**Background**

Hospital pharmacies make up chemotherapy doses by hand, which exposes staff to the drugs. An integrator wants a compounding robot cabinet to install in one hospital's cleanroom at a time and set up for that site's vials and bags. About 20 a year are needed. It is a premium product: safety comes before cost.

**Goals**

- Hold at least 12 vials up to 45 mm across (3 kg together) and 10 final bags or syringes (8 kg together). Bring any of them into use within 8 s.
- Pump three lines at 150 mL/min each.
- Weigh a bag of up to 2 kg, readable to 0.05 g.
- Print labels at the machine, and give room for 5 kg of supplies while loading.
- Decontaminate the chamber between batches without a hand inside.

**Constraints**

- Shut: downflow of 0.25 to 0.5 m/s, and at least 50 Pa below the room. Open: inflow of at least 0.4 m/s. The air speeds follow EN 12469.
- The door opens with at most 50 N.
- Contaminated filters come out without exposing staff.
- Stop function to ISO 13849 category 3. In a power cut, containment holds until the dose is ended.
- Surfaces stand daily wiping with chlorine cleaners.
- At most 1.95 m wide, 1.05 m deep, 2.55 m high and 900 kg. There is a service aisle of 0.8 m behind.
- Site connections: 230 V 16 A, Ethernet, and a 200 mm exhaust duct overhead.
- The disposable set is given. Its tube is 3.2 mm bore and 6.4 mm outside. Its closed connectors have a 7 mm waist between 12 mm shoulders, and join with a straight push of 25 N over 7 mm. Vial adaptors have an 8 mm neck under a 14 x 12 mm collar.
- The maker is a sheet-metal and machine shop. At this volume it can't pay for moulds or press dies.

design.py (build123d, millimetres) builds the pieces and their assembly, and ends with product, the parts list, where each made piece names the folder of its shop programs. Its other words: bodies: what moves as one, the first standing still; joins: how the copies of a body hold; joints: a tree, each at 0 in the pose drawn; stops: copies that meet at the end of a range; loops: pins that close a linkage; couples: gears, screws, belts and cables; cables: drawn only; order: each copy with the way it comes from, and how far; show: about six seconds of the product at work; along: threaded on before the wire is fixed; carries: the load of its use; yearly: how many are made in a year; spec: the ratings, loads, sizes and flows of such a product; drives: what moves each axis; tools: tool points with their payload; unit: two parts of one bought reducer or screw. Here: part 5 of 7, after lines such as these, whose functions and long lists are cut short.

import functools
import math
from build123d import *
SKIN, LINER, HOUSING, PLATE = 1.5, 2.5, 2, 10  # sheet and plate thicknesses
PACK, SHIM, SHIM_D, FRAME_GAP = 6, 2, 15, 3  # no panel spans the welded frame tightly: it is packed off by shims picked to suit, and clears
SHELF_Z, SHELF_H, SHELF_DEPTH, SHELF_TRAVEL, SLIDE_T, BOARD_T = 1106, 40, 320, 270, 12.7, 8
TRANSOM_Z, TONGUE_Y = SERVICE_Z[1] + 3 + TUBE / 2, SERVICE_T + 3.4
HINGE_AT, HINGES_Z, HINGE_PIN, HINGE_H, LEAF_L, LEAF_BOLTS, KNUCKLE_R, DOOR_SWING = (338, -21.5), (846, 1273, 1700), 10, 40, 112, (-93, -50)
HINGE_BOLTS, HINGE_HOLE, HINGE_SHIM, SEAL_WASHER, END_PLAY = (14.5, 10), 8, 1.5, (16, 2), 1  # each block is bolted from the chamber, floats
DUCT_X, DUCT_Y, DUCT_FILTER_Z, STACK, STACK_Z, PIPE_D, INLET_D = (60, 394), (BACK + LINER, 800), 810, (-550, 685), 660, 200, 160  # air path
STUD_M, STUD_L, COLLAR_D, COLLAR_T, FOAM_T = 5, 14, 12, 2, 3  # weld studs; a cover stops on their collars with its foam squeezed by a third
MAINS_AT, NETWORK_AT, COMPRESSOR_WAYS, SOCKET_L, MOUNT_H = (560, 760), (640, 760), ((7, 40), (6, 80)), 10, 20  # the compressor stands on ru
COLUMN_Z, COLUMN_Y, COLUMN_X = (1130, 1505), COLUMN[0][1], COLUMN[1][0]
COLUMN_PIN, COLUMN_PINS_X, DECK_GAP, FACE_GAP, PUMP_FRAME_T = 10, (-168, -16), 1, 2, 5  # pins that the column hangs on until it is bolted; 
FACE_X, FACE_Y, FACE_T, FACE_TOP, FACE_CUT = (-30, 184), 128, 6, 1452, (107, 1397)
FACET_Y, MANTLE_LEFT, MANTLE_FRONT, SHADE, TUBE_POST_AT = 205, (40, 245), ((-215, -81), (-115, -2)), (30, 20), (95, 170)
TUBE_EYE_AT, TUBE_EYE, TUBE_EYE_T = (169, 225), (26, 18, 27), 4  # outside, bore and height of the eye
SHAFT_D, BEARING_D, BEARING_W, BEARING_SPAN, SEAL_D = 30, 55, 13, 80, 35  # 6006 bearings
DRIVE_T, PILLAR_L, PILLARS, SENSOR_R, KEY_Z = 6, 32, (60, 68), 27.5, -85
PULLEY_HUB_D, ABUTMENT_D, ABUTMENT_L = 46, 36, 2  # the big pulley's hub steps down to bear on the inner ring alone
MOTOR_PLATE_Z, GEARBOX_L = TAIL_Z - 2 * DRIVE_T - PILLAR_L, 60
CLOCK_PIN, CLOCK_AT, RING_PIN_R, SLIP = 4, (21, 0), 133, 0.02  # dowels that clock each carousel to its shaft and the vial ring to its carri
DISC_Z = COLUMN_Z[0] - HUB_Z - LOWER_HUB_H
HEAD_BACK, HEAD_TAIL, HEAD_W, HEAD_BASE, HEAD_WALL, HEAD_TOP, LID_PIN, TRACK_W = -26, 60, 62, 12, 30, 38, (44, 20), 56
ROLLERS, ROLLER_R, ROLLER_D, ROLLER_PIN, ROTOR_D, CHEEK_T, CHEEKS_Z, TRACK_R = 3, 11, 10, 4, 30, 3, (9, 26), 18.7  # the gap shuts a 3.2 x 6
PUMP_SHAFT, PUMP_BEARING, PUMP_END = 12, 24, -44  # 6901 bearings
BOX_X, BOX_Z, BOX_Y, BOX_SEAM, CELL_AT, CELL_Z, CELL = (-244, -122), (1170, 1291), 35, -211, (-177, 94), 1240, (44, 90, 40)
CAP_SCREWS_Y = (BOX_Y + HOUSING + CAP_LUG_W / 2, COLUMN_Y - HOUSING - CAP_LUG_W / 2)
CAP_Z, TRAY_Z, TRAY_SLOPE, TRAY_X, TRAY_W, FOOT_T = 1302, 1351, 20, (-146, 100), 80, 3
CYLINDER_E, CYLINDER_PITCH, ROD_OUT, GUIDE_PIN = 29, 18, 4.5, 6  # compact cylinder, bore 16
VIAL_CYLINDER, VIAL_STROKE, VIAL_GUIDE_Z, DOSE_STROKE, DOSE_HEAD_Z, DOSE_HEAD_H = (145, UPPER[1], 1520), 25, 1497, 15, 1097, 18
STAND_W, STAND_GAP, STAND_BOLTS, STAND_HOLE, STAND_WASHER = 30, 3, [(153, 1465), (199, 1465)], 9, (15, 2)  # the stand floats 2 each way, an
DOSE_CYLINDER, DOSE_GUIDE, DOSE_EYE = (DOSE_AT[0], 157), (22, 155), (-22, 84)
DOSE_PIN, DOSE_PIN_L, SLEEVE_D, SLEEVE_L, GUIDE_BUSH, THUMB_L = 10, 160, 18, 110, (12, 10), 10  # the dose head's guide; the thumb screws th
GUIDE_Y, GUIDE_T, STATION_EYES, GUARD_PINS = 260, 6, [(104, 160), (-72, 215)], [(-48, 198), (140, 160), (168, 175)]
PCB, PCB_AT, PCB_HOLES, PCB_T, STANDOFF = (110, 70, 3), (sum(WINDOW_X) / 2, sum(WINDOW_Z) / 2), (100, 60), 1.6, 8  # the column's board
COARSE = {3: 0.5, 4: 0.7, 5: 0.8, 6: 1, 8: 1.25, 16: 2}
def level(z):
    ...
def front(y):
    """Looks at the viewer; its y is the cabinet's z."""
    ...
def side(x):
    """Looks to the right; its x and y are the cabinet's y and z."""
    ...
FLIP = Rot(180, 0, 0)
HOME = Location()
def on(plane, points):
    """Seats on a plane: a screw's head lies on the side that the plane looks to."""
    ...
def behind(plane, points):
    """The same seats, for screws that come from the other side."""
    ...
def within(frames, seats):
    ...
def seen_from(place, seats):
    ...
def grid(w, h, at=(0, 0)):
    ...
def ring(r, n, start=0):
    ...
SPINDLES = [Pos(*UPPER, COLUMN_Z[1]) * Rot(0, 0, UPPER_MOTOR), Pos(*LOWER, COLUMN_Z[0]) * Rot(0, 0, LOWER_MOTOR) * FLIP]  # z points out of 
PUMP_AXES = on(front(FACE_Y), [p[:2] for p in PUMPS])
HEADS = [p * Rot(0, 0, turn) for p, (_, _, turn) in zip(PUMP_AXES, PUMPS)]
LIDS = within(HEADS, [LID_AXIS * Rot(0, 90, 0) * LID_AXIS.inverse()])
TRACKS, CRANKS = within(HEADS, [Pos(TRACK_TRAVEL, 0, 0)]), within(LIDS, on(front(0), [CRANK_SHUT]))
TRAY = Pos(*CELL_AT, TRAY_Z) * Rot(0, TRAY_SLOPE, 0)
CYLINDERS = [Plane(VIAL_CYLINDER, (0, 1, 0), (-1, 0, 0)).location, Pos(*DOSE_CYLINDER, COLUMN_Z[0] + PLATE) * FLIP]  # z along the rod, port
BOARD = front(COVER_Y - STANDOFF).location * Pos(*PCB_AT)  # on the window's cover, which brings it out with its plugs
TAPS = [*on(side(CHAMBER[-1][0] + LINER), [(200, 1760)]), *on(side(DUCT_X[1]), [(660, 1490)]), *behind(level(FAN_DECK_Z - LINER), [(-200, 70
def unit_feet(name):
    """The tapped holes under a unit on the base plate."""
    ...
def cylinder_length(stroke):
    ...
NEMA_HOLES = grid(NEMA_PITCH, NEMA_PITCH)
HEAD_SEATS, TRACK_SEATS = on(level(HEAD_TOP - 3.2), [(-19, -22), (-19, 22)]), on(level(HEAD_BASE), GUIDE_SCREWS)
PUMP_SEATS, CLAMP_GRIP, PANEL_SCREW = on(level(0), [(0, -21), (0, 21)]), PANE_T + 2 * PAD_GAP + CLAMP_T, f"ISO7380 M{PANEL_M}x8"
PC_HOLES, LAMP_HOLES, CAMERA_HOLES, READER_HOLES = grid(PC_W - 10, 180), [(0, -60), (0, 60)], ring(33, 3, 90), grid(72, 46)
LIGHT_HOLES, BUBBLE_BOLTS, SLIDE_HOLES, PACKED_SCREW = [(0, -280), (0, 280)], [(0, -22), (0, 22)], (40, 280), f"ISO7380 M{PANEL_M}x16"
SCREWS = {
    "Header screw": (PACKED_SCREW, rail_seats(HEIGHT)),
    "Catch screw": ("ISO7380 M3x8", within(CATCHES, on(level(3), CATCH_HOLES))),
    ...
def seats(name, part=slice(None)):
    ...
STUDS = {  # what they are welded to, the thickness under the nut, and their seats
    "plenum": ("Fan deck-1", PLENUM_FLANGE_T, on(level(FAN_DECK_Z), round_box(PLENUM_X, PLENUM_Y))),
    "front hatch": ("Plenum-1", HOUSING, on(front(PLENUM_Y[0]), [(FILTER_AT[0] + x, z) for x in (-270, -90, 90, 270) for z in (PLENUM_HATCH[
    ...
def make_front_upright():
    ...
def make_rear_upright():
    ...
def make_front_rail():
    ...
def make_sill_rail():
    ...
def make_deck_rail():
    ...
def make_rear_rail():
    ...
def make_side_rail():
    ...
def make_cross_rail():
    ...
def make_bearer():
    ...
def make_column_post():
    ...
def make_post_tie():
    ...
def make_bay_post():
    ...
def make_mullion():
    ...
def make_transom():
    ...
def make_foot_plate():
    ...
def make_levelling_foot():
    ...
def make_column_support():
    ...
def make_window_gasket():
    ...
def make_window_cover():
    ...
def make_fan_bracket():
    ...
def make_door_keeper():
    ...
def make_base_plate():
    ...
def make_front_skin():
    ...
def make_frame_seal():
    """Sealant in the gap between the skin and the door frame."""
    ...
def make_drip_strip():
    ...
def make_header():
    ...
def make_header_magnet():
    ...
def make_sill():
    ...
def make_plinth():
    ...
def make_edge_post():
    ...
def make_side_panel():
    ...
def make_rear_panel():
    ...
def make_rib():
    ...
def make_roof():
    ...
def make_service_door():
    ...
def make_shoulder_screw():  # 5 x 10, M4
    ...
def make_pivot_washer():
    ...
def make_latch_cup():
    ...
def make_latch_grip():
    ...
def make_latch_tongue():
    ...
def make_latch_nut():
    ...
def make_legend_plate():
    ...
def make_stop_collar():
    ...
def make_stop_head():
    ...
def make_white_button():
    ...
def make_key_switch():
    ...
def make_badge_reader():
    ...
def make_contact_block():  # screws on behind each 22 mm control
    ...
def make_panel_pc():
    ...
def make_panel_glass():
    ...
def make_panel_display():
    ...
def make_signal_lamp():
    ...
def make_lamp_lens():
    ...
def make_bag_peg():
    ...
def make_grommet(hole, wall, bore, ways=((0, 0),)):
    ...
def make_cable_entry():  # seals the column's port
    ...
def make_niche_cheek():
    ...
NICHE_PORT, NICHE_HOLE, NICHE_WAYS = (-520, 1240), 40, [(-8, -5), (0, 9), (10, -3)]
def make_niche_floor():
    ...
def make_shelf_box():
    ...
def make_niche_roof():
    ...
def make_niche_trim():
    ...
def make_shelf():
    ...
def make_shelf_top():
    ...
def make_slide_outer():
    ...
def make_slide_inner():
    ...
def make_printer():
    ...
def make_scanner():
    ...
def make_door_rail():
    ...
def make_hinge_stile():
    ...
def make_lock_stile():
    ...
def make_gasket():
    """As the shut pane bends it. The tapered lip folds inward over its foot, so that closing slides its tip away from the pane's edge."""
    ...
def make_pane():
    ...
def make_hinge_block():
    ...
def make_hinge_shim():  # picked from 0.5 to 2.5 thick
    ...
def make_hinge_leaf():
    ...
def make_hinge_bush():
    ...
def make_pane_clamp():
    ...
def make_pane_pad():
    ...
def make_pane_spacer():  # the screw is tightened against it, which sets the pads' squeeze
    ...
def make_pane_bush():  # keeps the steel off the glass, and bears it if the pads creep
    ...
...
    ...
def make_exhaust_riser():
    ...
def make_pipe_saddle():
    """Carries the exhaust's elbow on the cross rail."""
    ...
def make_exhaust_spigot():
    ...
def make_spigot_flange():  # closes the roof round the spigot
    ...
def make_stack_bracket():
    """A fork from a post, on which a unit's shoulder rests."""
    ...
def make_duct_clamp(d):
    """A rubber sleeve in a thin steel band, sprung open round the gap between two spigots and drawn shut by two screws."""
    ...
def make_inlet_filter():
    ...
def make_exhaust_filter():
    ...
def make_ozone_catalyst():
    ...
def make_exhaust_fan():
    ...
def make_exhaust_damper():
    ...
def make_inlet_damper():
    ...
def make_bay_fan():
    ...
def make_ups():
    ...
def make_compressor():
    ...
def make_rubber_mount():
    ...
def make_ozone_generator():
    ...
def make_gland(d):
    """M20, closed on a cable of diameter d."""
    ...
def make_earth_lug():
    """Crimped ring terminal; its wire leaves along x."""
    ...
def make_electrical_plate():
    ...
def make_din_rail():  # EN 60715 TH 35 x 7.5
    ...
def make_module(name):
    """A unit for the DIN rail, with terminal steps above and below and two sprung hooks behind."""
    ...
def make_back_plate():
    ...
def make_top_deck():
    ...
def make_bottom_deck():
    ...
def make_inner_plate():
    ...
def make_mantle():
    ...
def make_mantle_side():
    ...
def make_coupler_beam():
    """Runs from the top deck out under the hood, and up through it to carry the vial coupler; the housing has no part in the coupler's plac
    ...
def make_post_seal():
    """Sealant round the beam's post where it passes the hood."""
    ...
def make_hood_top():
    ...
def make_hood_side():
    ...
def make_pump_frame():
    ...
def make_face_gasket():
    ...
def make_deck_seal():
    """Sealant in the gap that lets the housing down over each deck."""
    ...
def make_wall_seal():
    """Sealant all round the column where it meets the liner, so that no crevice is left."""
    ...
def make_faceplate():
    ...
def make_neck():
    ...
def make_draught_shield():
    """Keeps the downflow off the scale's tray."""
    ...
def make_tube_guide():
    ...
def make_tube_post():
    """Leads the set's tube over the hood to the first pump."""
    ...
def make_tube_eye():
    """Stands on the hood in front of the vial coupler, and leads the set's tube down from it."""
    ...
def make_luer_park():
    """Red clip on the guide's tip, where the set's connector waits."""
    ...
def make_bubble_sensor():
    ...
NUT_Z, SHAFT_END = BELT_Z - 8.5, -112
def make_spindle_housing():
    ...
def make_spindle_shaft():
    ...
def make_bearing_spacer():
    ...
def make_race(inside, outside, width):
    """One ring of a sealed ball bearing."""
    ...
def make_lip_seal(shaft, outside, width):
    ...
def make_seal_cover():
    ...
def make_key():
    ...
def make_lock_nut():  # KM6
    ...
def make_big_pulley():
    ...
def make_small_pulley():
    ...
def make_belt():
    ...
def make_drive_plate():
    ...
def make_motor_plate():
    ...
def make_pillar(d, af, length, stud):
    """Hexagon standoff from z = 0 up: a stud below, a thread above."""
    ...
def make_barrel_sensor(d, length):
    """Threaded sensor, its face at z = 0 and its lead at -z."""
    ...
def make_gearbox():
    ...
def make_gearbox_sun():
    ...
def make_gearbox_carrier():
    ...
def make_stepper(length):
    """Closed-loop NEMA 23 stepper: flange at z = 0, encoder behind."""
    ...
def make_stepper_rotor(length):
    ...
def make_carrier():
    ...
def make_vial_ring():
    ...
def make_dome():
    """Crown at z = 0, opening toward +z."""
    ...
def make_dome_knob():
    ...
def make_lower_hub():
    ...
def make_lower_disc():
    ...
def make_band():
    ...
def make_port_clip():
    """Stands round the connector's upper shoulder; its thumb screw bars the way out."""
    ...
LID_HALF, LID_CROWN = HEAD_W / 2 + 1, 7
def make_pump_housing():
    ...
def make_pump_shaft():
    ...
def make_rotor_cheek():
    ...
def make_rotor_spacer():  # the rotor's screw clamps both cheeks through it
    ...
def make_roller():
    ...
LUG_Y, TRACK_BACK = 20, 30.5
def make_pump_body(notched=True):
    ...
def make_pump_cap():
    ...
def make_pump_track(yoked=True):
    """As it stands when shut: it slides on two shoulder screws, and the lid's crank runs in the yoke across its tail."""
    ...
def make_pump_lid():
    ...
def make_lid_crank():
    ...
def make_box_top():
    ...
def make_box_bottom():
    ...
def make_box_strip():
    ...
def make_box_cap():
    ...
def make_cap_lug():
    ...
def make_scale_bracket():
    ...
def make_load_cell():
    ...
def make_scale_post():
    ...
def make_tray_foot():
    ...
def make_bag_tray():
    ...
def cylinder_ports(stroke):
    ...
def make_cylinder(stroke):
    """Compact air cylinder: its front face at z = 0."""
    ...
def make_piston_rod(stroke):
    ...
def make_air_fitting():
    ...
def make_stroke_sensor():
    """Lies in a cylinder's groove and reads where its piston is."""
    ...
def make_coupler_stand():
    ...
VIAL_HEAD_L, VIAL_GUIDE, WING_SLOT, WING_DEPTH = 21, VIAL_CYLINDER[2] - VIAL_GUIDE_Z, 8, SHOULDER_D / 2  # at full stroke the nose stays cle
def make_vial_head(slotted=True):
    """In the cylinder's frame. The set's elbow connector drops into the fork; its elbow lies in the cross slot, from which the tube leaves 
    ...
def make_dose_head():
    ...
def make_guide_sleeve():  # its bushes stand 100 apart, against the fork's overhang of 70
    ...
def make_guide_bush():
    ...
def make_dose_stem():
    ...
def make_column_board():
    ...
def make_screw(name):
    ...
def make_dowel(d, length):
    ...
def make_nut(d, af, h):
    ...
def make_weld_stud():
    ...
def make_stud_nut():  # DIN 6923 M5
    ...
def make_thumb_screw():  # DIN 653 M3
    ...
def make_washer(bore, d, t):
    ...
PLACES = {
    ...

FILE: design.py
    "Roller": within(PUMP_AXES, on(level(0), ring(ROLLER_R, ROLLERS))), "Roller pin": within(PUMP_AXES, on(level(CHEEKS_Z[0]), ring(ROLLER_R, ROLLERS))),
    "Rotor washer": within(PUMP_AXES, [Pos(0, 0, CHEEKS_Z[1] + CHEEK_T)]),
    "Pump body": HEADS, "Pump cap": HEADS, "Pump track": TRACKS, "Track screw": within(HEADS, TRACK_SEATS), "Pump lid": LIDS, "Lid crank": CRANKS,
    "Lid pin": within(HEADS, on(front(-LUG_Y), [LID_PIN]) + behind(front(LUG_Y), [LID_PIN])),
    "Cap lug": [Pos(BOX_X[1] - HOUSING, y, 0) for y in CAP_SCREWS_Y], "Tube post": [Pos(*TUBE_POST_AT, FACE_TOP)], "Tube eye": [Pos(*TUBE_EYE_AT, FACE_TOP)],
    "Stand washer": within(seats("Stand screw"), [Pos(0, 0, -STAND_WASHER[1])]),
    "Load cell": [Pos(*CELL_AT, CELL_Z)], "Scale post": [Pos(*CELL_AT, CELL_Z + CELL[2])], "Tray foot": [Pos(*CELL_AT, CAP_Z)], "Bag tray": [TRAY],
    "Vial cylinder": CYLINDERS[:1], "Vial rod": CYLINDERS[:1], "Vial head": CYLINDERS[:1], "Dose cylinder": CYLINDERS[1:], "Dose rod": CYLINDERS[1:],
    "Air fitting": within(CYLINDERS[:1], cylinder_ports(VIAL_STROKE)) + within(CYLINDERS[1:], cylinder_ports(DOSE_STROKE))
    + within(TAPS, [Pos(0, 0, PRESSURE_TAP[-1][1])]) + [Pos(*STACK, STACK_UNITS["Exhaust filter"][0]) * Rot(0, 0, -90) * TEST_PORT],
    "Dose head": [Pos(0, 0, DOSE_HEAD_Z)], "Dose stem": [Pos(*DOSE_CYLINDER, 0)], "Dose sensor": [Pos(*DOSE_EYE, DOSE_HEAD_Z - 2) * FLIP],
    "Stroke sensor": [CYLINDERS[0] * Pos(0, 0, -6), CYLINDERS[1] * Pos(0, 0, -2) * Rot(0, 0, 180)],
    "Guide pin": [CYLINDERS[0] * Pos(0, VIAL_GUIDE, ROD_OUT + 12) * FLIP], "Dose pin": [Pos(*DOSE_GUIDE, DOSE_HEAD_Z)],
    "Guide sleeve": [Pos(*DOSE_GUIDE, COLUMN_Z[0])], "Guide bush": [Pos(*DOSE_GUIDE, COLUMN_Z[0] + z) for z in (0, SLEEVE_L - GUIDE_BUSH[1])],
    "Guard pin": behind(level(COLUMN_Z[0] + PLATE), GUARD_PINS), "Station sensor": behind(level(DISC_Z + 32), STATION_EYES),
    "Sensor nut": [*within(SPINDLES, [Pos(SENSOR_R, 0, MOTOR_PLATE_Z)]), Pos(*DOSE_EYE, DOSE_HEAD_Z + DOSE_HEAD_H) * FLIP], "Station nut": behind(level(COLUMN_Z[0] + PLATE), STATION_EYES),
    "Column board": [BOARD], "Board pillar": within([BOARD], on(level(-STANDOFF), grid(*PCB_HOLES))),
    **{name: places for name, (_, places) in SCREWS.items()},
}


def copies(name, shape=None):
    """All copies of a piece; one that has no place is built on the cabinet's datum."""
    shape = make_screw(SCREWS[name][0]) if shape is None else shape
    return [place * shape for place in PLACES.get(name, [HOME])]


if __name__ == "__main__":
    assembly = Compound(children=[
        *copies("Front upright", make_front_upright()),  # Front upright
        *copies("Rear upright", make_rear_upright()),  # Rear upright
        *copies("Front rail", make_front_rail()),  # Front rail
        *copies("Sill rail", make_sill_rail()),  # Sill rail
        *copies("Deck rail", make_deck_rail()),  # Deck rail
        *copies("Rear rail", make_rear_rail()),  # Rear rail
        *copies("Side rail", make_side_rail()),  # Side rail
        *copies("Cross rail", make_cross_rail()),  # Cross rail
        *copies("Bearer", make_bearer()),  # Bearer
        *copies("Column post", make_column_post()),  # Column post
        *copies("Post tie", make_post_tie()),  # Post tie
        *copies("Bay post", make_bay_post()),  # Bay post
        *copies("Mullion", make_mullion()),  # Mullion
        *copies("Transom", make_transom()),  # Transom
        *copies("Foot plate", make_foot_plate()),  # Foot plate
        *copies("Levelling foot", make_levelling_foot()),  # Levelling foot
        Location() * make_column_support(),  # Column support-1
        Location() * make_window_gasket(),  # Window gasket-1
        Location() * make_window_cover(),  # Window cover-1
        *copies("Fan bracket", make_fan_bracket()),  # Fan bracket
        *copies("Door keeper", make_door_keeper()),  # Door keeper
        Location() * make_base_plate(),  # Base plate-1
        Location() * make_front_skin(),  # Front skin-1
        Location() * make_frame_seal(),  # Frame seal-1
        *copies("Drip strip", make_drip_strip()),  # Drip strip
        Location() * make_header(),  # Header-1
        *copies("Header magnet", make_header_magnet()),  # Header magnet
        Location() * make_sill(),  # Sill-1
        Location() * make_plinth(),  # Plinth-1
        *copies("Edge post", make_edge_post()),  # Edge post
        *copies("Side panel", make_side_panel()),  # Side panel
        *copies("Rear panel", make_rear_panel()),  # Rear panel
        *copies("Rib", make_rib()),  # Rib
        Location() * make_roof(),  # Roof-1
        Location() * make_service_door(),  # Service door-1
        *copies("Door pivot", make_shoulder_screw()),  # Door pivot
        *copies("Pivot washer", make_pivot_washer()),  # Pivot washer
        *copies("Latch cup", make_latch_cup()),  # Latch cup
        *copies("Latch grip", make_latch_grip()),  # Latch grip
        *copies("Latch tongue", make_latch_tongue()),  # Latch tongue
        *copies("Latch nut", make_latch_nut()),  # Latch nut
        *copies("Legend plate", make_legend_plate()),  # Legend plate
        *copies("Stop collar", make_stop_collar()),  # Stop collar
        *copies("Stop head", make_stop_head()),  # Stop head
        *copies("White button", make_white_button()),  # White button
        *copies("Key switch", make_key_switch()),  # Key switch
        *copies("Badge reader", make_badge_reader()),  # Badge reader
        *copies("Contact block", make_contact_block()),  # Contact block
        *copies("Panel PC", make_panel_pc()),  # Panel PC
        *copies("Panel glass", make_panel_glass()),  # Panel glass
        *copies("Panel display", make_panel_display()),  # Panel display
        *copies("Signal lamp", make_signal_lamp()),  # Signal lamp
        *copies("Lamp lens", make_lamp_lens()),  # Lamp lens
        *copies("Amber lens", make_lamp_lens()),  # Amber lens
        *copies("Bag peg", make_bag_peg()),  # Bag peg
        *copies("Grommet", make_grommet(12, SKIN, 6)),  # Grommet
        *copies("Hood grommet", make_grommet(7, HOUSING, 4)),  # Hood grommet
        *copies("Fan grommet", make_grommet(12, LINER, 7)),  # Fan grommet
        *copies("Deck grommet", make_grommet(7, PLATE, 3)),  # Deck grommet
        *copies("Cell grommet", make_grommet(12, PLATE, 4)),  # Cell grommet
        *copies("Lead grommet", make_grommet(7, HOUSING, 3)),  # Lead grommet
        *copies("Niche grommet", make_grommet(NICHE_HOLE, SKIN, 4, NICHE_WAYS)),  # Niche grommet

        Location() * make_cable_entry(),  # Cable entry-1
        *copies("Niche cheek", make_niche_cheek()),  # Niche cheek
        Location() * make_niche_floor(),  # Niche floor-1
        Location() * make_shelf_box(),  # Shelf box-1
        Location() * make_niche_roof(),  # Niche roof-1
        Location() * make_niche_trim(),  # Niche trim-1
        *copies("Shelf", make_shelf()),  # Shelf
        *copies("Shelf top", make_shelf_top()),  # Shelf top
        *copies("Slide outer", make_slide_outer()),  # Slide outer
        *copies("Slide inner", make_slide_inner()),  # Slide inner
        *copies("Printer", make_printer()),  # Printer
        *copies("Scanner", make_scanner()),  # Scanner
        *copies("Door rail", make_door_rail()),  # Door rail
        *copies("Hinge stile", make_hinge_stile()),  # Hinge stile
        *copies("Lock stile", make_lock_stile()),  # Lock stile
        *copies("Gasket", make_gasket()),  # Gasket
        *copies("Pane", make_pane()),  # Pane
        *copies("Hinge block", make_hinge_block()),  # Hinge block
        *copies("Hinge shim", make_hinge_shim()),  # Hinge shim
        *copies("Hinge leaf", make_hinge_leaf()),  # Hinge leaf
        *copies("Hinge bush", make_hinge_bush()),  # Hinge bush
        *copies("Pane clamp", make_pane_clamp()),  # Pane clamp
        *copies("Pane pad", make_pane_pad()),  # Pane pad
        *copies("Pane spacer", make_pane_spacer()),  # Pane spacer
        *copies("Pane bush", make_pane_bush()),  # Pane bush
        Location() * make_guard_lock(),  # Guard lock-1
        *copies("Lock bolt", make_lock_bolt()),  # Lock bolt
        *copies("Lock magnet", make_lock_magnet()),  # Lock magnet
        *copies("Lock armature", make_lock_armature()),  # Lock armature
        Location() * make_lock_actuator(),  # Lock actuator-1
        Location() * make_liner(),  # Liner-1
        Location() * make_wall_cover(),  # Wall cover-1
        Location() * make_front_plate(),  # Front plate-1
        Location() * make_sump(),  # Sump-1
        Location() * make_chamber_roof(),  # Chamber roof-1
        Location() * make_diffuser(),  # Diffuser-1
        Location() * make_diffuser_leaf(),  # Diffuser leaf-1
        *copies("Diffuser lug", make_diffuser_lug()),  # Diffuser lug
        *copies("Ledge", make_ledge()),  # Ledge
        Location() * make_floor(),  # Floor-1
        *copies("Floor rib", make_floor_rib()),  # Floor rib
        *copies("Floor skirt", make_floor_skirt()),  # Floor skirt
        *copies("Floor grid", make_floor_grid()),  # Floor grid
        *copies("Floor port", make_floor_port()),  # Floor port
        *copies("Ozone nozzle", make_ozone_nozzle()),  # Ozone nozzle
        *copies("Ozone fitting", make_ozone_fitting()),  # Ozone fitting
        *copies("Pressure tap", make_pressure_tap()),  # Pressure tap
        *copies("Bag hook", make_bag_hook()),  # Bag hook
        *copies("Camera", make_camera()),  # Camera
        *copies("Camera lens", make_camera_lens()),  # Camera lens
        *copies("Code reader", make_code_reader()),  # Code reader
        *copies("Reader window", make_reader_window()),  # Reader window
        *copies("Light strip", make_light_strip()),  # Light strip
        *copies("Air probe", make_air_probe()),  # Air probe
        *copies("Probe nut", make_thin_nut(PROBE_HOLE, 22, 5)),  # Probe nut
        *copies("Gland nut", make_thin_nut(20, 26, 5)),  # Gland nut
        *copies("Sensor nut", make_thin_nut(8, 13, 4)),  # Sensor nut
        *copies("Station nut", make_thin_nut(12, 17, 4)),  # Station nut
        Location() * make_duct_front(),  # Duct front-1
        Location() * make_duct_back(),  # Duct back-1
        Location() * make_duct_floor(),  # Duct floor-1
        Location() * make_filter_shelf(),  # Filter shelf-1
        Location() * make_filter_hatch(),  # Filter hatch-1
        Location() * make_hatch_flange(),  # Hatch flange-1
        Location() * make_bag_flange(),  # Bag flange-1
        *copies("Bag collar", make_bag_collar()),  # Bag collar
        *copies("Bag bead", make_bag_bead()),  # Bag bead
        Location() * make_hatch_gasket(),  # Hatch gasket-1
        *copies("Filter rail", make_filter_rail()),  # Filter rail
        *copies("Filter cam", make_filter_cam()),  # Filter cam
        *copies("Supply filter", make_supply_filter()),  # Supply filter
        *copies("Return filter", make_return_filter()),  # Return filter
        *copies("Inlet filter", make_inlet_filter()),  # Inlet filter
        *copies("Filter well", make_filter_well()),  # Filter well
        *copies("Filter clamp", make_filter_clamp()),  # Filter clamp
        *copies("Clamp pad", make_clamp_pad()),  # Clamp pad
        *copies("Clamp post", make_clamp_post()),  # Clamp post
        *copies("Clamp foot", make_clamp_foot()),  # Clamp foot
        Location() * make_fan_deck(),  # Fan deck-1
        Location() * make_plenum(),  # Plenum-1
        Location() * make_plenum_flange(),  # Plenum flange-1
        Location() * make_plenum_gasket(),  # Plenum gasket-1
        Location() * make_plenum_hatch(),  # Plenum hatch-1
        Location() * make_plenum_hatch_gasket(),  # Plenum hatch gasket-1
        *copies("Supply fan", make_supply_fan()),  # Supply fan
        *copies("Exhaust branch", make_exhaust_branch()),  # Exhaust branch
        *copies("Exhaust riser", make_exhaust_riser()),  # Exhaust riser
        Location() * make_pipe_saddle(),  # Pipe saddle-1
        *copies("Exhaust spigot", make_exhaust_spigot()),  # Exhaust spigot
        *copies("Spigot flange", make_spigot_flange()),  # Spigot flange
        *copies("Stack bracket", make_stack_bracket()),  # Stack bracket
        *copies("Duct clamp", make_duct_clamp(PIPE_D)),  # Duct clamp
        *copies("Inlet clamp", make_duct_clamp(INLET_D)),  # Inlet clamp
        *copies("Exhaust filter", make_exhaust_filter()),  # Exhaust filter
        *copies("Ozone catalyst", make_ozone_catalyst()),  # Ozone catalyst
        *copies("Exhaust fan", make_exhaust_fan()),  # Exhaust fan
        *copies("Exhaust damper", make_exhaust_damper()),  # Exhaust damper
        *copies("Inlet damper", make_inlet_damper()),  # Inlet damper
        *copies("Bay fan", make_bay_fan()),  # Bay fan
        *copies("UPS", make_ups()),  # UPS
        *copies("Compressor", make_compressor()),  # Compressor
        *copies("Rubber mount", make_rubber_mount()),  # Rubber mount
        *copies("Ozone generator", make_ozone_generator()),  # Ozone generator
        *copies("Mains gland", make_gland(10)),  # Mains gland
        *copies("Network gland", make_gland(6)),  # Network gland
        *copies("Earth lug", make_earth_lug()),  # Earth lug
        Location() * make_electrical_plate(),  # Electrical plate-1
        *copies("DIN rail", make_din_rail()),  # DIN rail
        *copies("Breaker", make_module("Breaker")),  # Breaker
        *copies("Logic supply", make_module("Logic supply")),  # Logic supply
        *copies("Motor supply", make_module("Motor supply")),  # Motor supply
        *copies("Ethernet switch", make_module("Ethernet switch")),  # Ethernet switch
        *copies("PLC", make_module("PLC")),  # PLC
        *copies("Safety relay", make_module("Safety relay")),  # Safety relay
        *copies("Contactor", make_module("Contactor")),  # Contactor
        *copies("Stepper drive", make_module("Stepper drive")),  # Stepper drive
        *copies("Terminal row", make_module("Terminal row")),  # Terminal row
        *copies("Fan terminals", make_module("Fan terminals")),  # Fan terminals
        *copies("Valve", make_module("Valve")),  # Valve
        *copies("Dump valve", make_module("Dump valve")),  # Dump valve
        *copies("Main switch", make_module("Main switch")),  # Main switch
        *copies("UPS breaker", make_module("UPS breaker")),  # UPS breaker
        *copies("Ozone relay", make_module("Ozone relay")),  # Ozone relay
        *copies("Ozone monitor", make_module("Ozone monitor")),  # Ozone monitor
        *copies("Pressure sensor", make_module("Pressure sensor")),  # Pressure sensor
        Location() * make_back_plate(),  # Back plate-1
        Location() * make_top_deck(),  # Top deck-1
        Location() * make_bottom_deck(),  # Bottom deck-1
        Location() * make_inner_plate(),  # Inner plate-1
        Location() * make_coupler_beam(),  # Coupler beam-1
        Location() * make_post_seal(),  # Post seal-1
        Location() * make_mantle(),  # Mantle-1
        Location() * make_mantle_side(),  # Mantle side-1
        Location() * make_hood_top(),  # Hood top-1
        Location() * make_hood_side(),  # Hood side-1
        Location() * make_pump_frame(),  # Pump frame-1
        Location() * make_face_gasket(),  # Face gasket-1
        *copies("Deck seal", make_deck_seal()),  # Deck seal
        Location() * make_wall_seal(),  # Wall seal-1
        Location() * make_faceplate(),  # Faceplate-1
        Location() * make_neck(),  # Neck-1
        Location() * make_draught_shield(),  # Draught shield-1
        Location() * make_tube_guide(),  # Tube guide-1
        *copies("Tube post", make_tube_post()),  # Tube post
        *copies("Tube eye", make_tube_eye()),  # Tube eye
        *copies("Luer park", make_luer_park()),  # Luer park
        *copies("Bubble sensor", make_bubble_sensor()),  # Bubble sensor
        *copies("Spindle housing", make_spindle_housing()),  # Spindle housing
        *copies("Spindle shaft", make_spindle_shaft()),  # Spindle shaft
        *copies("Bearing spacer", make_bearing_spacer()),  # Bearing spacer
        *copies("Spindle bearing inner", make_race(SHAFT_D, 38, BEARING_W)),  # Spindle bearing inner
        *copies("Spindle bearing outer", make_race(38.2, BEARING_D, BEARING_W)),  # Spindle bearing outer
        *copies("Pump bearing inner", make_race(PUMP_SHAFT, 15.8, 6)),  # Pump bearing inner
        *copies("Pump bearing outer", make_race(16, PUMP_BEARING, 6)),  # Pump bearing outer
        *copies("Spindle seal", make_lip_seal(SEAL_D, BEARING_D, 8)),  # Spindle seal
        *copies("Pump seal", make_lip_seal(PUMP_SHAFT, 22, 7)),  # Pump seal
        *copies("Seal cover", make_seal_cover()),  # Seal cover
        *copies("Key", make_key()),  # Key
        *copies("Lock nut", make_lock_nut()),  # Lock nut
        *copies("Big pulley", make_big_pulley()),  # Big pulley
        *copies("Small pulley", make_small_pulley()),  # Small pulley
        *copies("Belt", make_belt()),  # Belt
        *copies("Drive plate", make_drive_plate()),  # Drive plate
        *copies("Motor plate", make_motor_plate()),  # Motor plate
        *copies("Pillar", make_pillar(5, 8, PILLAR_L, DRIVE_T)),  # Pillar
        *copies("Board pillar", make_pillar(3, 5.5, STANDOFF, 6)),  # Board pillar
        *copies("Home sensor", make_barrel_sensor(8, 30)),  # Home sensor
        *copies("Dose sensor", make_barrel_sensor(8, 30)),  # Dose sensor
        *copies("Station sensor", make_barrel_sensor(12, 55)),  # Station sensor
        *copies("Gearbox", make_gearbox()),  # Gearbox
        *copies("Gearbox sun", make_gearbox_sun()),  # Gearbox sun
        *copies("Gearbox carrier", make_gearbox_carrier()),  # Gearbox carrier
        *copies("Carousel motor", make_stepper(56)),  # Carousel motor
        *copies("Pump motor", make_stepper(76)),  # Pump motor
        *copies("Carousel rotor", make_stepper_rotor(56)),  # Carousel rotor
        *copies("Pump rotor", make_stepper_rotor(76)),  # Pump rotor
        *copies("Carrier", make_carrier()),  # Carrier
        *copies("Vial ring", make_vial_ring()),  # Vial ring
        *copies("Dome", make_dome()),  # Dome
        *copies("Dome knob", make_dome_knob()),  # Dome knob
        *copies("Lower hub", make_lower_hub()),  # Lower hub
        *copies("Lower disc", make_lower_disc()),  # Lower disc
        *copies("Band", make_band()),  # Band
        *copies("Port clip", make_port_clip()),  # Port clip
        *copies("Pump housing", make_pump_housing()),  # Pump housing
        *copies("Pump shaft", make_pump_shaft()),  # Pump shaft
        *copies("Rotor cheek", make_rotor_cheek()),  # Rotor cheek
        *copies("Rotor spacer", make_rotor_spacer()),  # Rotor spacer
        *copies("Roller", make_roller()),  # Roller
        *copies("Pump body", make_pump_body()),  # Pump body
        *copies("Pump cap", make_pump_cap()),  # Pump cap
        *copies("Pump track", make_pump_track()),  # Pump track
        *copies("Pump lid", make_pump_lid()),  # Pump lid
        *copies("Track screw", make_shoulder_screw()),  # Track screw
        *copies("Lid crank", make_lid_crank()),  # Lid crank
        Location() * make_box_top(),  # Box top-1
        Location() * make_box_bottom(),  # Box bottom-1
        Location() * make_box_strip(),  # Box strip-1
        Location() * make_box_cap(),  # Box cap-1
        *copies("Cap lug", make_cap_lug()),  # Cap lug
        Location() * make_scale_bracket(),  # Scale bracket-1
        *copies("Load cell", make_load_cell()),  # Load cell
        *copies("Scale post", make_scale_post()),  # Scale post
        *copies("Tray foot", make_tray_foot()),  # Tray foot
        *copies("Bag tray", make_bag_tray()),  # Bag tray
        *copies("Vial cylinder", make_cylinder(VIAL_STROKE)),  # Vial cylinder
        *copies("Dose cylinder", make_cylinder(DOSE_STROKE)),  # Dose cylinder
        *copies("Vial rod", make_piston_rod(VIAL_STROKE)),  # Vial rod
        *copies("Dose rod", make_piston_rod(DOSE_STROKE)),  # Dose rod
        *copies("Air fitting", make_air_fitting()),  # Air fitting
        *copies("Stroke sensor", make_stroke_sensor()),  # Stroke sensor
        Location() * make_coupler_stand(),  # Coupler stand-1
        *copies("Vial head", make_vial_head()),  # Vial head
        *copies("Dose head", make_dose_head()),  # Dose head
        *copies("Guide sleeve", make_guide_sleeve()),  # Guide sleeve
        *copies("Guide bush", make_guide_bush()),  # Guide bush
        *copies("Dose stem", make_dose_stem()),  # Dose stem
        *copies("Column board", make_column_board()),  # Column board
        *copies("Dose pin", make_dowel(DOSE_PIN, DOSE_PIN_L)),  # Dose pin
        *copies("Hinge pin", make_dowel(HINGE_PIN, HINGE_H)),  # Hinge pin
        *copies("Column pin", make_dowel(COLUMN_PIN, 40)),  # Column pin
        *copies("Carrier pin", make_dowel(CLOCK_PIN, 10)),  # Carrier pin
        *copies("Hub pin", make_dowel(CLOCK_PIN, 10)),  # Hub pin
        *copies("Grid pin", make_dowel(GRID_PIN, 28)),  # Grid pin
        *copies("Roller pin", make_dowel(ROLLER_PIN, 20)),  # Roller pin
        *copies("Lid pin", make_dowel(ROLLER_PIN, LID_HALF - LUG_Y)),  # Lid pin
        *copies("Guide pin", make_dowel(GUIDE_PIN, 60)),  # Guide pin
        *copies("Guard pin", make_dowel(GUIDE_PIN, 50)),  # Guard pin
        *copies("Foot nut", make_nut(16, 24, 8)),  # Foot nut
        *copies("Rail nut", make_nut(5, 8, 4.7)),  # Rail nut
        *copies("Weld stud", make_weld_stud()),  # Weld stud
        *copies("Stud nut", make_stud_nut()),  # Stud nut
        *copies("Thumb screw", make_thumb_screw()),  # Thumb screw
        *copies("Rotor washer", make_washer(4.3, 9, 0.8)),  # Rotor washer
        *copies("Stand washer", make_washer(5.3, *STAND_WASHER)),  # Stand washer
        *copies("Hinge washer", make_washer(5.3, *SEAL_WASHER)),  # Hinge washer
        *copies("Packer", make_washer(5.3, SHIM_D, PACK)),  # Packer
        *copies("Shim", make_washer(5.3, SHIM_D, SHIM)),  # Shim
        *copies("Header screw"),  # Header screw
        *copies("Catch screw"),  # Catch screw
        *copies("Skin screw"),  # Skin screw
        *copies("Plinth screw"),  # Plinth screw
        *copies("Post screw"),  # Post screw
        *copies("Side screw"),  # Side screw
        *copies("Rear screw"),  # Rear screw
        *copies("Roof screw"),  # Roof screw
        *copies("Base screw"),  # Base screw
        *copies("Unit screw"),  # Unit screw
        *copies("Mount screw"),  # Mount screw
        *copies("Plate screw"),  # Plate screw
        *copies("Rail screw"),  # Rail screw
        *copies("Supply jack"),  # Supply jack
        *copies("Bay fan screw"),  # Bay fan screw
        *copies("Tongue screw"),  # Tongue screw
        *copies("Panel screw"),  # Panel screw
        *copies("Lamp screw"),  # Lamp screw
        *copies("Peg screw"),  # Peg screw
        *copies("Cheek screw"),  # Cheek screw
        *copies("Shelf screw"),  # Shelf screw
        *copies("Shelf top screw"),  # Shelf top screw
        *copies("Hinge screw"),  # Hinge screw
        *copies("Pane screw"),  # Pane screw
        *copies("Lock screw"),  # Lock screw
        *copies("Diffuser screw"),  # Diffuser screw
        *copies("Wall cover screw"),  # Wall cover screw
        *copies("Camera screw"),  # Camera screw
        *copies("Reader screw"),  # Reader screw
        *copies("Light screw"),  # Light screw
        *copies("Column bolt"),  # Column bolt
        *copies("Spindle screw"),  # Spindle screw
        *copies("Nose screw"),  # Nose screw
        *copies("Drive plate screw"),  # Drive plate screw
        *copies("Motor plate screw"),  # Motor plate screw
        *copies("Gearbox screw"),  # Gearbox screw
        *copies("Motor screw"),  # Motor screw
        *copies("Home target"),  # Home target
        *copies("Carrier screw"),  # Carrier screw
        *copies("Disc screw"),  # Disc screw
        *copies("Ring screw"),  # Ring screw
        *copies("Mantle screw"),  # Mantle screw
        *copies("Face screw"),  # Face screw
        *copies("Pump housing screw"),  # Pump housing screw
        *copies("Head screw"),  # Head screw
        *copies("Rotor screw"),  # Rotor screw
        *copies("Pump set screw"),  # Pump set screw
        *copies("Pulley set screw"),  # Pulley set screw
        *copies("Bracket screw"),  # Bracket screw
        *copies("Cell screw"),  # Cell screw
        *copies("Scale screw"),  # Scale screw
        *copies("Tray bolt"),  # Tray bolt
        *copies("Cap screw"),  # Cap screw
        *copies("Stand screw"),  # Stand screw
        *copies("Vial cylinder screw"),  # Vial cylinder screw
        *copies("Dose cylinder screw"),  # Dose cylinder screw
        *copies("Vial head screw"),  # Vial head screw
        *copies("Dose head screw"),  # Dose head screw
        *copies("Bubble screw"),  # Bubble screw
        *copies("Guide screw"),  # Guide screw
        *copies("Board screw"),  # Board screw
    ])


# ======================================================================== product
def every(*names):
    return [f"{name}-{k + 1}" for name in names for k in range(len(PLACES.get(name, [HOME])))]


def share(k, of, *names):
    """The copies that belong to the k-th of several like assemblies."""
    return [copy for name in names for all_ in [every(name)] for copy in all_[k * len(all_) // of:(k + 1) * len(all_) // of]]


def on_studs(piece, *names):
    """The studs, or their nuts, of some of the fastenings in STUDS."""
    owners = [name for name, (_, _, places) in STUDS.items() for _ in places]
    return [copy for copy, owner in zip(every(piece), owners) if owner in names]


def xyz(v):
    return [round(c, 3) for c in v]


def way(place, local=(0, 0, 1)):
    return xyz((place * Pos(*local)).position - place.position)


def female(places, d, depth, start=0, pitch=None):
    return [{"male": False, "d": d, "pitch": pitch or COARSE[d], "from": xyz((s * Pos(0, 0, -start)).position), "to": xyz((s * Pos(0, 0, -start - depth)).position)} for s in places]


def male(d, z0, z1, pitch=None):
    return [{"male": True, "d": d, "pitch": pitch or COARSE[d], "from": [0, 0, z0], "to": [0, 0, z1]}]


def made(material, finish, *names):
    return {name: {"folder": name.lower().replace(" ", "_"), "material": material, "finish": finish} for name in names}


def bought(name, material, finish, grams=None, threads=None, **more):
    return {"bought": name, "material": material, "finish": finish, **({"grams": grams} if grams else {}), **({"threads": threads} if threads else {}), **more}


STEEL, NAVY, BLACK, GREY, WHITE = "stainless steel", "#161c3a paint", "black plastic", "#34383f plastic", "white plastic"
M22 = male(22, 0, -14, 1)
PC_NAME, LAMP_NAME, STOP_NAME = "panel PC 15.6 inch multi-touch, 24 V 60 W", "wall signal lamp, 3 tiers, LED 24 V 3 W", "emergency stop button 22 mm, twist release, 2 NC"
SLIDE_NAME, LATCH_NAME, LOCK_NAME = "ball-bearing drawer slide 35 x 320, 270 travel, with hold-in detent, stainless", "flush quarter-turn latch 57 mm with key lock, stainless", "solenoid guard lock 24 V 5 W, power to unlock, 2 NC contacts, manual release, door stop with 20 N magnetic latch"
ACTUATOR_NAME = "coded actuator and grip for the guard lock, with steel thread inserts and armature"
GEARBOX_NAME, CAMERA_NAME, READER_NAME = "planetary gearbox 10:1, NEMA 23, 15 N m", "vial camera with flange seal, IP65, 24 V 3 W", "fixed code reader with flange seal, IP65, 24 V 3 W"
MOTOR_NAMES = [f"closed-loop stepper motor NEMA 23, 56 x {length}, {torque} N m, 48 V 3 A, 1000-line encoder" for length, torque in ((56, 1.2), (76, 1.9))]
CYLINDER_NAMES = [f"compact pneumatic cylinder, bore 16, stroke {stroke}, magnet piston" for stroke in (VIAL_STROKE, DOSE_STROKE)]


def cylinder_threads(stroke):
    holes = grid(CYLINDER_PITCH, CYLINDER_PITCH)
    return female(on(level(0), holes) + behind(level(-cylinder_length(stroke)), holes), 4, 8) + female(cylinder_ports(stroke), 5, 5)


def unit_threads(name):
    return female(unit_feet(name), 5, 10)


PIECES = {
    **made("stainless steel 304", STEEL, "Front upright", "Rear upright", "Front rail", "Sill rail", "Rear rail", "Side rail", "Cross rail", "Bearer", "Column post", "Post tie", "Bay post", "Mullion", "Transom",
           "Foot plate", "Column support", "Fan bracket", "Door keeper", "Base plate", "Front skin", "Drip strip", "Sill", "Edge post", "Side panel", "Rear panel", "Roof", "Service door", "Bag peg",
           "Niche cheek", "Niche floor", "Niche roof", "Niche trim", "Shelf box", "Shelf", "Duct front", "Duct back", "Duct floor", "Filter shelf", "Filter hatch", "Filter clamp", "Fan deck", "Plenum", "Exhaust branch", "Exhaust riser",
           "Exhaust spigot", "Spigot flange", "Bearing spacer", "Rib", "Window cover", "Filter rail", "Pipe saddle", "Filter well", "Plenum hatch", "Stack bracket",
           "Deck rail", "Filter cam", "Bag flange", "Bag collar", "Bag bead", "Hatch flange", "Plenum flange", "Clamp pad", "Clamp post", "Clamp foot"),
    **made("stainless steel 316", STEEL, "Door rail", "Hinge stile", "Lock stile", "Hinge block", "Hinge leaf", "Pane clamp", "Liner", "Front plate", "Sump", "Chamber roof", "Diffuser", "Ledge",
           "Floor", "Floor skirt", "Floor grid", "Floor port", "Ozone nozzle", "Bag hook", "Back plate", "Top deck", "Bottom deck", "Inner plate", "Mantle", "Mantle side", "Hood top", "Hood side", "Pump frame", "Faceplate", "Neck",
           "Draught shield", "Tube guide", "Tube post", "Spindle housing", "Spindle shaft", "Seal cover", "Carrier", "Vial ring", "Dome", "Dome knob", "Lower hub", "Lower disc", "Band", "Port clip", "Pump shaft", "Rotor cheek",
           "Box top", "Box bottom", "Box strip", "Box cap", "Cap lug", "Scale post", "Tray foot", "Bag tray", "Coupler stand", "Vial head", "Dose head", "Dose stem", "Guide sleeve", "Rotor spacer",
           "Pane spacer", "Diffuser leaf", "Diffuser lug", "Pressure tap", "Lid crank", "Hinge shim", "Coupler beam", "Tube eye", "Wall cover"),
    **made("steel DC01", NAVY, "Header", "Plinth"),
    **made("galvanised steel DX51D", "zinc steel", "Electrical plate"),
    **made("aluminium 6061-T6", "aluminium", "Drive plate", "Motor plate", "Pump housing", "Scale bracket"),
    **made("PVDF", WHITE, "Shelf top", "Pump lid", "Roller", "Hinge bush", "Pivot washer", "Pane bush"),
    **made("PVDF", GREY, "Pump body", "Pump cap", "Pump track", "Guide bush"),
    **made("acrylic", WHITE, "Legend plate"),
    **made("silicone", "grey rubber", "Pane pad"),
    **made("foam", "grey rubber", "Window gasket", "Hatch gasket", "Plenum hatch gasket", "Plenum gasket", "Face gasket"),  # closed-cell silicone sponge
    **made("FR4", "green plastic", "Column board"),
    **made("stainless steel 316", STEEL, "Floor rib"),
    **{name: {"bought": standard, "finish": "blackened steel" if name == "Lock screw" else STEEL} for name, (standard, _) in SCREWS.items()},
    "Levelling foot": bought("levelling foot M16 x 100, base 80, stainless", STEEL, STEEL, 450, male(16, 30, 130)), "Foot nut": {"bought": "ISO4035 M16", "finish": STEEL},
    "Weld stud": bought("weld stud M5 x 14 with collar 12 x 2, stainless", STEEL, STEEL, None, male(STUD_M, COLLAR_T, STUD_L)),
    "Stud nut": bought("serrated flange nut M5, DIN 6923, stainless", STEEL, STEEL, 2.1, female([Pos(0, 0, 5)], STUD_M, 5)),
    "Earth lug": bought("insulated cable lug for a 5 mm stud, 4 mm2, one piece", "copper", "yellow plastic", 1.6),
    "Gasket": bought("silicone lip seal 12 x 12, 50 Shore A, by the metre, ends vulcanised", "silicone", "#8e2420 rubber", 190),
    **{name: bought(f"stack of shim washers 5.3 x {SHIM_D}, {t} thick, stainless", STEEL, STEEL) for name, t in (("Packer", PACK), ("Shim", SHIM))},
    "Stand washer": bought("thick washer DIN 7349 M5, 15 x 2, stainless", STEEL, STEEL), "Hinge washer": bought("sealing washer 5.3 x 16 x 2, stainless with bonded EPDM", STEEL, STEEL),
    "Header magnet": bought("magnet catch 46 x 14, ferrite magnet between steel poles, 4 kg", "ABS", WHITE, 14),
    "Thumb screw": bought("knurled thumb screw M3 x 10, low, head 12 x 2.5", "stainless steel 303", STEEL, 2.6, male(3, 0, -THUMB_L)),
    "Dose pin": bought(f"ground shaft {DOSE_PIN} h6 x {DOSE_PIN_L}, stainless", STEEL, STEEL),
    "Latch cup": bought(LATCH_NAME, STEEL, "chrome", 120, male(50, 0, -21, 1.5)), "Latch grip": bought(LATCH_NAME, STEEL, "chrome", 45, female(behind(level(-TONGUE_Y - 2.8), [(0, 0)]), 5, 11.8)),
    "Latch tongue": bought("cam tongue 45, square hole 8", STEEL, STEEL), "Door pivot": bought("shoulder screw 5 x 10, M4, 12.9", "steel", "blackened steel", None, male(4, 0, -8)),
    "Track screw": bought("shoulder screw 5 x 10, M4, stainless", STEEL, STEEL, None, male(4, 0, -8)), "Latch nut": bought("ring nut M50 x 1.5", STEEL, STEEL, None, female([HOME], 50, 6, 0, 1.5)),
    "Stop collar": bought(STOP_NAME, "PA6", "yellow plastic", 25, M22), "Stop head": bought(STOP_NAME, "PA6", "red plastic", 15),
    "White button": bought("lit reset button 22 mm, white, 24 V, 1 NO", "PA6", WHITE, 25, M22),
    "Key switch": bought("key switch 22 mm, 1 NO, with two keys", "zinc", "chrome", 70, M22),
    "Badge reader": bought("RFID badge reader 22 mm, USB 5 V 1 W", "PA6", BLACK, 50, M22),
    "Contact block": bought("fixing nut M22 with contact block and terminals", "PA6", GREY, 35, female([HOME], 22, 13, 0, 1)),
    "Panel PC": bought(PC_NAME, "aluminium", "aluminium", 4800, female(behind(level(0), PC_HOLES), 3, 5.2)), "Panel glass": bought(PC_NAME, "glass", BLACK, 160), "Panel display": bought(PC_NAME, "glass", "#4f7fd8 plastic", 330),
    "Signal lamp": bought(LAMP_NAME, "ABS", "chrome", 300, female(behind(level(0), LAMP_HOLES), 4, 8)), "Lamp lens": bought(LAMP_NAME, "PC", "#e8b0a0 plastic", 20), "Amber lens": bought(LAMP_NAME, "PC", "#ff9a20 plastic", 20),
    "Grommet": bought("rubber grommet 12 x 6", "rubber", "black rubber"), "Hood grommet": bought("silicone grommet 7 x 4", "silicone", "grey rubber"), "Fan grommet": bought("rubber grommet 12 x 7", "rubber", "black rubber"),
    "Deck grommet": bought("long silicone grommet 7 x 3", "silicone", "grey rubber"), "Niche grommet": bought("split grommet 40, three ways", "rubber", "black rubber"), "Cable entry": bought("split cable entry grommet 80 x 48, ten ways", "rubber", "black rubber"),
    "Cell grommet": bought("long silicone grommet 12 x 4", "silicone", "grey rubber"), "Lead grommet": bought("silicone grommet 7 x 3", "silicone", "grey rubber"),
    **dict.fromkeys(("Deck seal", "Wall seal", "Post seal", "Frame seal"), bought("neutral-cure silicone sealant, gunned in place", "silicone", "#b4b7bb rubber")),
    "Slide outer": bought(SLIDE_NAME, STEEL, STEEL, 200, female(behind(side(0), [(y, 0) for y in SLIDE_HOLES]), 4, 4.5)),
    "Slide inner": bought(SLIDE_NAME, STEEL, STEEL, 110, female(on(side(SLIDE_T), [(y, 0) for y in SLIDE_HOLES]), 4, 5)),
    "Printer": bought("desktop label printer, 4 inch, 24 V 70 W", "ABS", GREY, 2100), "Scanner": bought("corded hand scanner, USB 5 V 2 W", "ABS", "#b9cdea plastic", 160),
    "Pane": bought("toughened glass pane 654 x 1076 x 10, drilled", "glass", "clear"),
    "Hinge pin": {"bought": "ISO2338 10x40", "finish": STEEL}, "Grid pin": {"bought": "ISO2338 5x28", "finish": STEEL}, "Roller pin": {"bought": "ISO2338 4x20", "finish": STEEL}, "Lid pin": {"bought": "ISO2338 4x12", "finish": STEEL},
    "Column pin": {"bought": "ISO2338 10x40", "finish": STEEL}, "Carrier pin": {"bought": "ISO2338 4x10", "finish": STEEL}, "Hub pin": {"bought": "ISO2338 4x10", "finish": STEEL},
    "Guide pin": {"bought": "ISO2338 6x60", "finish": STEEL}, "Guard pin": {"bought": "ISO2338 6x50", "finish": STEEL}, "Rotor washer": {"bought": "ISO7089 M4", "finish": STEEL}, "Rail nut": {"bought": "ISO4032 M5"},
    "Guard lock": bought(LOCK_NAME, "PA6", BLACK, 450), "Lock bolt": bought(LOCK_NAME, STEEL, STEEL, 17), "Lock magnet": bought(LOCK_NAME, "steel", "zinc steel", 7),
    "Lock actuator": bought(ACTUATOR_NAME, "PA6", BLACK, 220, female(seats("Pane screw", slice(6, None)), 6, 12.5, CLAMP_GRIP)), "Lock armature": bought(ACTUATOR_NAME, "steel", "zinc steel", 4),
    "Camera": bought(CAMERA_NAME, STEEL, STEEL, 520, female(behind(level(0), CAMERA_HOLES), 4, 7)), "Camera lens": bought(CAMERA_NAME, "glass", BLACK, 6),
    "Code reader": bought(READER_NAME, STEEL, STEEL, 330, female(behind(level(0), READER_HOLES), 3, 5)), "Reader window": bought(READER_NAME, "glass", BLACK, 9),

    "Light strip": bought("LED light strip 640 with back seal, IP67, 24 V 10 W", "PC", "#f4eeff plastic", 280, female(behind(level(0), LIGHT_HOLES), 4, 7)),
    "Air probe": bought("air speed and ozone sensor, M16 with seal, 24 V 1 W", "PBT-GF30", "#5660b8 plastic", 60, male(PROBE_HOLE, 0, -22, 1.5)), "Probe nut": bought("thin nut M16 x 1.5", STEEL, STEEL, None, female([HOME], PROBE_HOLE, 5, 0, 1.5)),
    "Supply filter": bought("mini-pleat HEPA filter H14, 610 x 305 x 117, 600 m3/h, with gasket", "aluminium", WHITE, 4400),
    "Return filter": bought("high-flow HEPA filter H14, 287 x 287 x 292, 650 m3/h, with gasket and handle", "aluminium", WHITE, 4700), "Inlet filter": bought("HEPA cartridge H14, 160 spigot, 100 m3/h at 150 Pa", "aluminium", WHITE, 1200),
    "Supply fan": bought("EC centrifugal fan 280 on its plate, with gasket, 0 to 10 V control, 230 V 500 W", "galvanised steel", "zinc steel", 8500),
    "Inlet damper": bought("flanged control damper 160 with gasket and actuator, 24 V 3 W", "galvanised steel", "zinc steel", 2400),
    "Exhaust filter": bought("sealed in-line HEPA filter box H14, 457 x 305 x 292, 1250 m3/h at 250 Pa, 200 spigots, test port M5", STEEL, STEEL, 14000, female([TEST_PORT], 5, 6)),
    "Ozone catalyst": bought("in-line honeycomb ozone catalyst, 1000 m3/h at 100 Pa, 200 spigots", STEEL, STEEL, 6000),
    "Exhaust fan": bought("in-line EC centrifugal duct fan 200, 1000 m3/h at 750 Pa, 0 to 10 V control, 230 V 500 W", "galvanised steel", "zinc steel", 7000),
    "Exhaust damper": bought("control damper 200 with actuator, 24 V 3 W", "galvanised steel", "zinc steel", 3000),
    **{name: bought(f"duct fast clamp {d} x 60, EPDM 3.4 thick in a galvanised band of 0.6", "rubber", "zinc steel", grams) for name, d, grams in (("Duct clamp", PIPE_D, 340), ("Inlet clamp", INLET_D, 280))},
    "Ozone fitting": bought("compression fitting M10 x 1 for 8 mm tube, stainless", STEEL, STEEL, 22, male(NOZZLE_M, 0, -8, 1)),
    "Bay fan": bought("fan 120 x 25, 24 V 3 W", "PBT-GF30", BLACK, 160),
    "UPS": bought("UPS 230 V 2000 VA 1800 W, with remote power-off input and status contacts", "steel", "black paint", 24000, unit_threads("UPS")), "Compressor": bought("oil-free compressor with tank, safety valve and regulator set to 4 bar, 230 V 250 W", "steel", "grey paint", 14000, unit_threads("Compressor")),
    "Ozone generator": bought("ozone generator with pump, inlet and outlet for 8 mm tube, 230 V 120 W", "steel", "grey paint", 6000, unit_threads("Ozone generator")),
    "Rubber mount": bought("rubber buffer 18 x 20, M5 stud and thread", "rubber", "black rubber", 12, male(5, -MOUNT_H, -MOUNT_H - 8) + female([HOME], 5, 7)),
    "Main switch": bought("lockable main switch, 2 poles and auxiliary contact, 230 V 25 A, DIN rail", "PA6", "red plastic", 170),
    "UPS breaker": bought("circuit breaker with residual current trip, 230 V 10 A, DIN rail", "PA6", WHITE, 220), "Ozone relay": bought("relay 230 V 6 A, coil 24 V 1 W, DIN rail", "PA6", GREY, 90),
    "Ozone monitor": bought("room ozone monitor 0 to 1 ppm, 24 V 2 W, DIN rail", "ABS", WHITE, 120), "Pressure sensor": bought("air pressure transmitter, 4 channels of 1000 Pa either way, 24 V 1 W, DIN rail", "ABS", GREY, 180),
    "Dump valve": bought("monitored safety exhaust valve 3/2, normally shut, soft start, 24 V 3 W, DIN rail", "aluminium", "aluminium", 380),
    "Mains gland": bought("cable gland M20", "PA6", GREY, 12, male(20, 0, -10, 1.5)), "Network gland": bought("cable gland M20 with insert for a 6 mm cable", "PA6", GREY, 13, male(20, 0, -10, 1.5)), "Gland nut": bought("gland nut M20", "PA6", GREY, 3, female([HOME], 20, 5, 0, 1.5)),
    "DIN rail": bought("DIN rail 35 x 7.5, 330 long", "steel", "zinc steel"),
    "Breaker": bought("circuit breaker with residual current trip, 230 V 16 A, DIN rail", "PA6", WHITE, 220), "Logic supply": bought("power supply 230 V to 24 V 10 A, DIN rail", "aluminium", "aluminium", 1000),
    "Motor supply": bought("power supply 230 V to 48 V 10 A with inrush limiter, DIN rail", "aluminium", "aluminium", 1600), "Ethernet switch": bought("PoE Ethernet switch, 8 ports, 24 V 4 W, DIN rail", "ABS", GREY, 260),
    "PLC": bought("PLC with I/O, RS-485 and EtherCAT, 24 V 12 W, DIN rail", "ABS", GREY, 600), "Safety relay": bought("two-channel safety relay for a stop button and a guard lock, with feedback loop, monitored reset and lock output, 24 V 3 W, DIN rail", "PA6", "yellow plastic", 300),
    "Contactor": bought("safety contactor 3 pole 20 A with mirror contact, coil 24 V 4 W, DIN rail", "PA6", GREY, 380), "Stepper drive": bought("closed-loop stepper drive 48 V 5 A, DIN rail", "aluminium", "black paint", 300),
    "Fan terminals": bought("fused terminal blocks for two fans, 4 A each, with earth and signal terminals, DIN rail", "PA6", "grey plastic", 90),
    "Terminal row": bought("fused terminal blocks with relays and earth terminals, DIN rail", "PA6", "grey plastic", 350), "Valve": bought("pneumatic solenoid valve 5/2, spring return, with throttles and a regulator on its push port set to 2.5 bar, 24 V 2 W, DIN rail", "aluminium", "aluminium", 220),
    "Luer park": bought("parking clip for the set's connector", "PP", "#e0485a plastic", 6),
    "Bubble sensor": bought("ultrasonic bubble sensor, 24 V 0.5 W", STEEL, STEEL, 70, female(behind(level(0), BUBBLE_BOLTS), 3, 7)),
    **dict.fromkeys(("Spindle bearing inner", "Spindle bearing outer"), bought("ball bearing 6006-2RS, 30 x 55 x 13", "bearing steel", "ground steel", 58)),
    **dict.fromkeys(("Pump bearing inner", "Pump bearing outer"), {"bought": "BEARING 6901"}),
    "Spindle seal": bought("rotary shaft seal 35 x 55 x 8, PTFE lip", "rubber", "black rubber", 18), "Pump seal": bought("rotary shaft seal 12 x 22 x 7, type A, fkm", "rubber", "black rubber", 3),
    "Key": bought("parallel key DIN 6885 A 8 x 7 x 20", "steel", "steel"), "Lock nut": bought("lock nut KM6, M30 x 1.5, self-locking", "steel", "steel", None, female([Pos(0, 0, NUT_Z)], SHAFT_D, 7, 0, 1.5)),
    "Big pulley": bought(f"timing pulley HTD 5M, 42 teeth, 15 mm belt, hub {PULLEY_HUB_D}, bore 30, keyway", "aluminium", "aluminium", None, female(behind(level(NUT_Z), [(SENSOR_R, 0)]), 3, 8)),
    "Small pulley": bought("timing pulley HTD 5M, 14 teeth, 15 mm belt, bore 10", "steel", "steel", None, female(on(side(9), [(0, DRIVE_T + 4.5)]), 4, 4)),
    "Belt": bought("timing belt round-tooth 5 mm, 15 wide, endless, 350 long, 70 teeth", "rubber", "black rubber", 18, flexible=True),
    "Pillar": bought("hexagon standoff M5 x 32, male and female", "steel", "zinc steel", None, male(5, 0, -DRIVE_T) + female([Pos(0, 0, PILLAR_L)], 5, 9)),
    "Board pillar": bought("hexagon standoff M3 x 8, male and female", "brass", "brass", None, male(3, 0, -6) + female([Pos(0, 0, STANDOFF)], 3, 6)),
    "Home sensor": bought("inductive sensor M8, PNP, 24 V", STEEL, STEEL, 15, male(8, -0.5, -30, 1)),
    "Dose sensor": bought("photoelectric sensor M8, red light, PNP, 24 V", "PBT-GF30", "#ff2a48 plastic", 10, male(8, -0.5, -30, 1)),
    "Station sensor": bought("photoelectric sensor M12, PNP, 24 V", "PBT-GF30", BLACK, 20, male(12, -0.5, -55, 1)),
    "Sensor nut": bought("thin nut M8 x 1", STEEL, STEEL, None, female([HOME], 8, 4, 0, 1)), "Station nut": bought("thin nut M12 x 1", STEEL, STEEL, None, female([HOME], 12, 4, 0, 1)),
    "Gearbox": bought(GEARBOX_NAME, "steel", "aluminium", 620, female(on(level(0), NEMA_HOLES) + behind(level(-GEARBOX_L), NEMA_HOLES), 5, 10)),
    "Gearbox sun": bought(GEARBOX_NAME, "steel", "steel", 25), "Gearbox carrier": bought(GEARBOX_NAME, "steel", "steel", 250),
    "Carousel motor": bought(MOTOR_NAMES[0], "steel", "black paint", 620), "Carousel rotor": bought(MOTOR_NAMES[0], "steel", "ground steel", 230),
    "Pump motor": bought(MOTOR_NAMES[1], "steel", "black paint", 820), "Pump rotor": bought(MOTOR_NAMES[1], "steel", "ground steel", 340),
    "Load cell": bought("force-compensating weigh cell 3 kg x 0.01 g, sealed, with overload stop, RS-485, 24 V 3 W", STEEL, STEEL, 650, female([Pos(0, 0, CELL[2])], 6, 11) + female(seen_from(Pos(*CELL_AT, CELL_Z), seats("Cell screw")), 5, 10, 18)),
    "Vial cylinder": bought(CYLINDER_NAMES[0], "aluminium", GREY, 97, cylinder_threads(VIAL_STROKE)), "Vial rod": bought(CYLINDER_NAMES[0], STEEL, STEEL, 20, female([Pos(0, 0, ROD_OUT)], 4, 10)),
    "Dose cylinder": bought(CYLINDER_NAMES[1], "aluminium", GREY, 75, cylinder_threads(DOSE_STROKE)), "Dose rod": bought(CYLINDER_NAMES[1], STEEL, STEEL, 15, female([Pos(0, 0, ROD_OUT)], 4, 10)),
    "Stroke sensor": bought("piston position sensor for a 4 mm groove, with clamp, 0 to 10 V, 24 V", "PA6", BLACK, 4),
    "Air fitting": bought("push-in fitting M5 for 4 mm hose", "brass", "chrome", 4, male(5, 0, -4)),
}

CAROUSELS, PUMP_NAMES = ("upper", "lower"), ("pump 1", "pump 2", "pump 3")
SPINDLE_TURNS = ("Spindle shaft", "Spindle bearing inner", "Bearing spacer", "Key", "Big pulley", "Lock nut", "Home target")
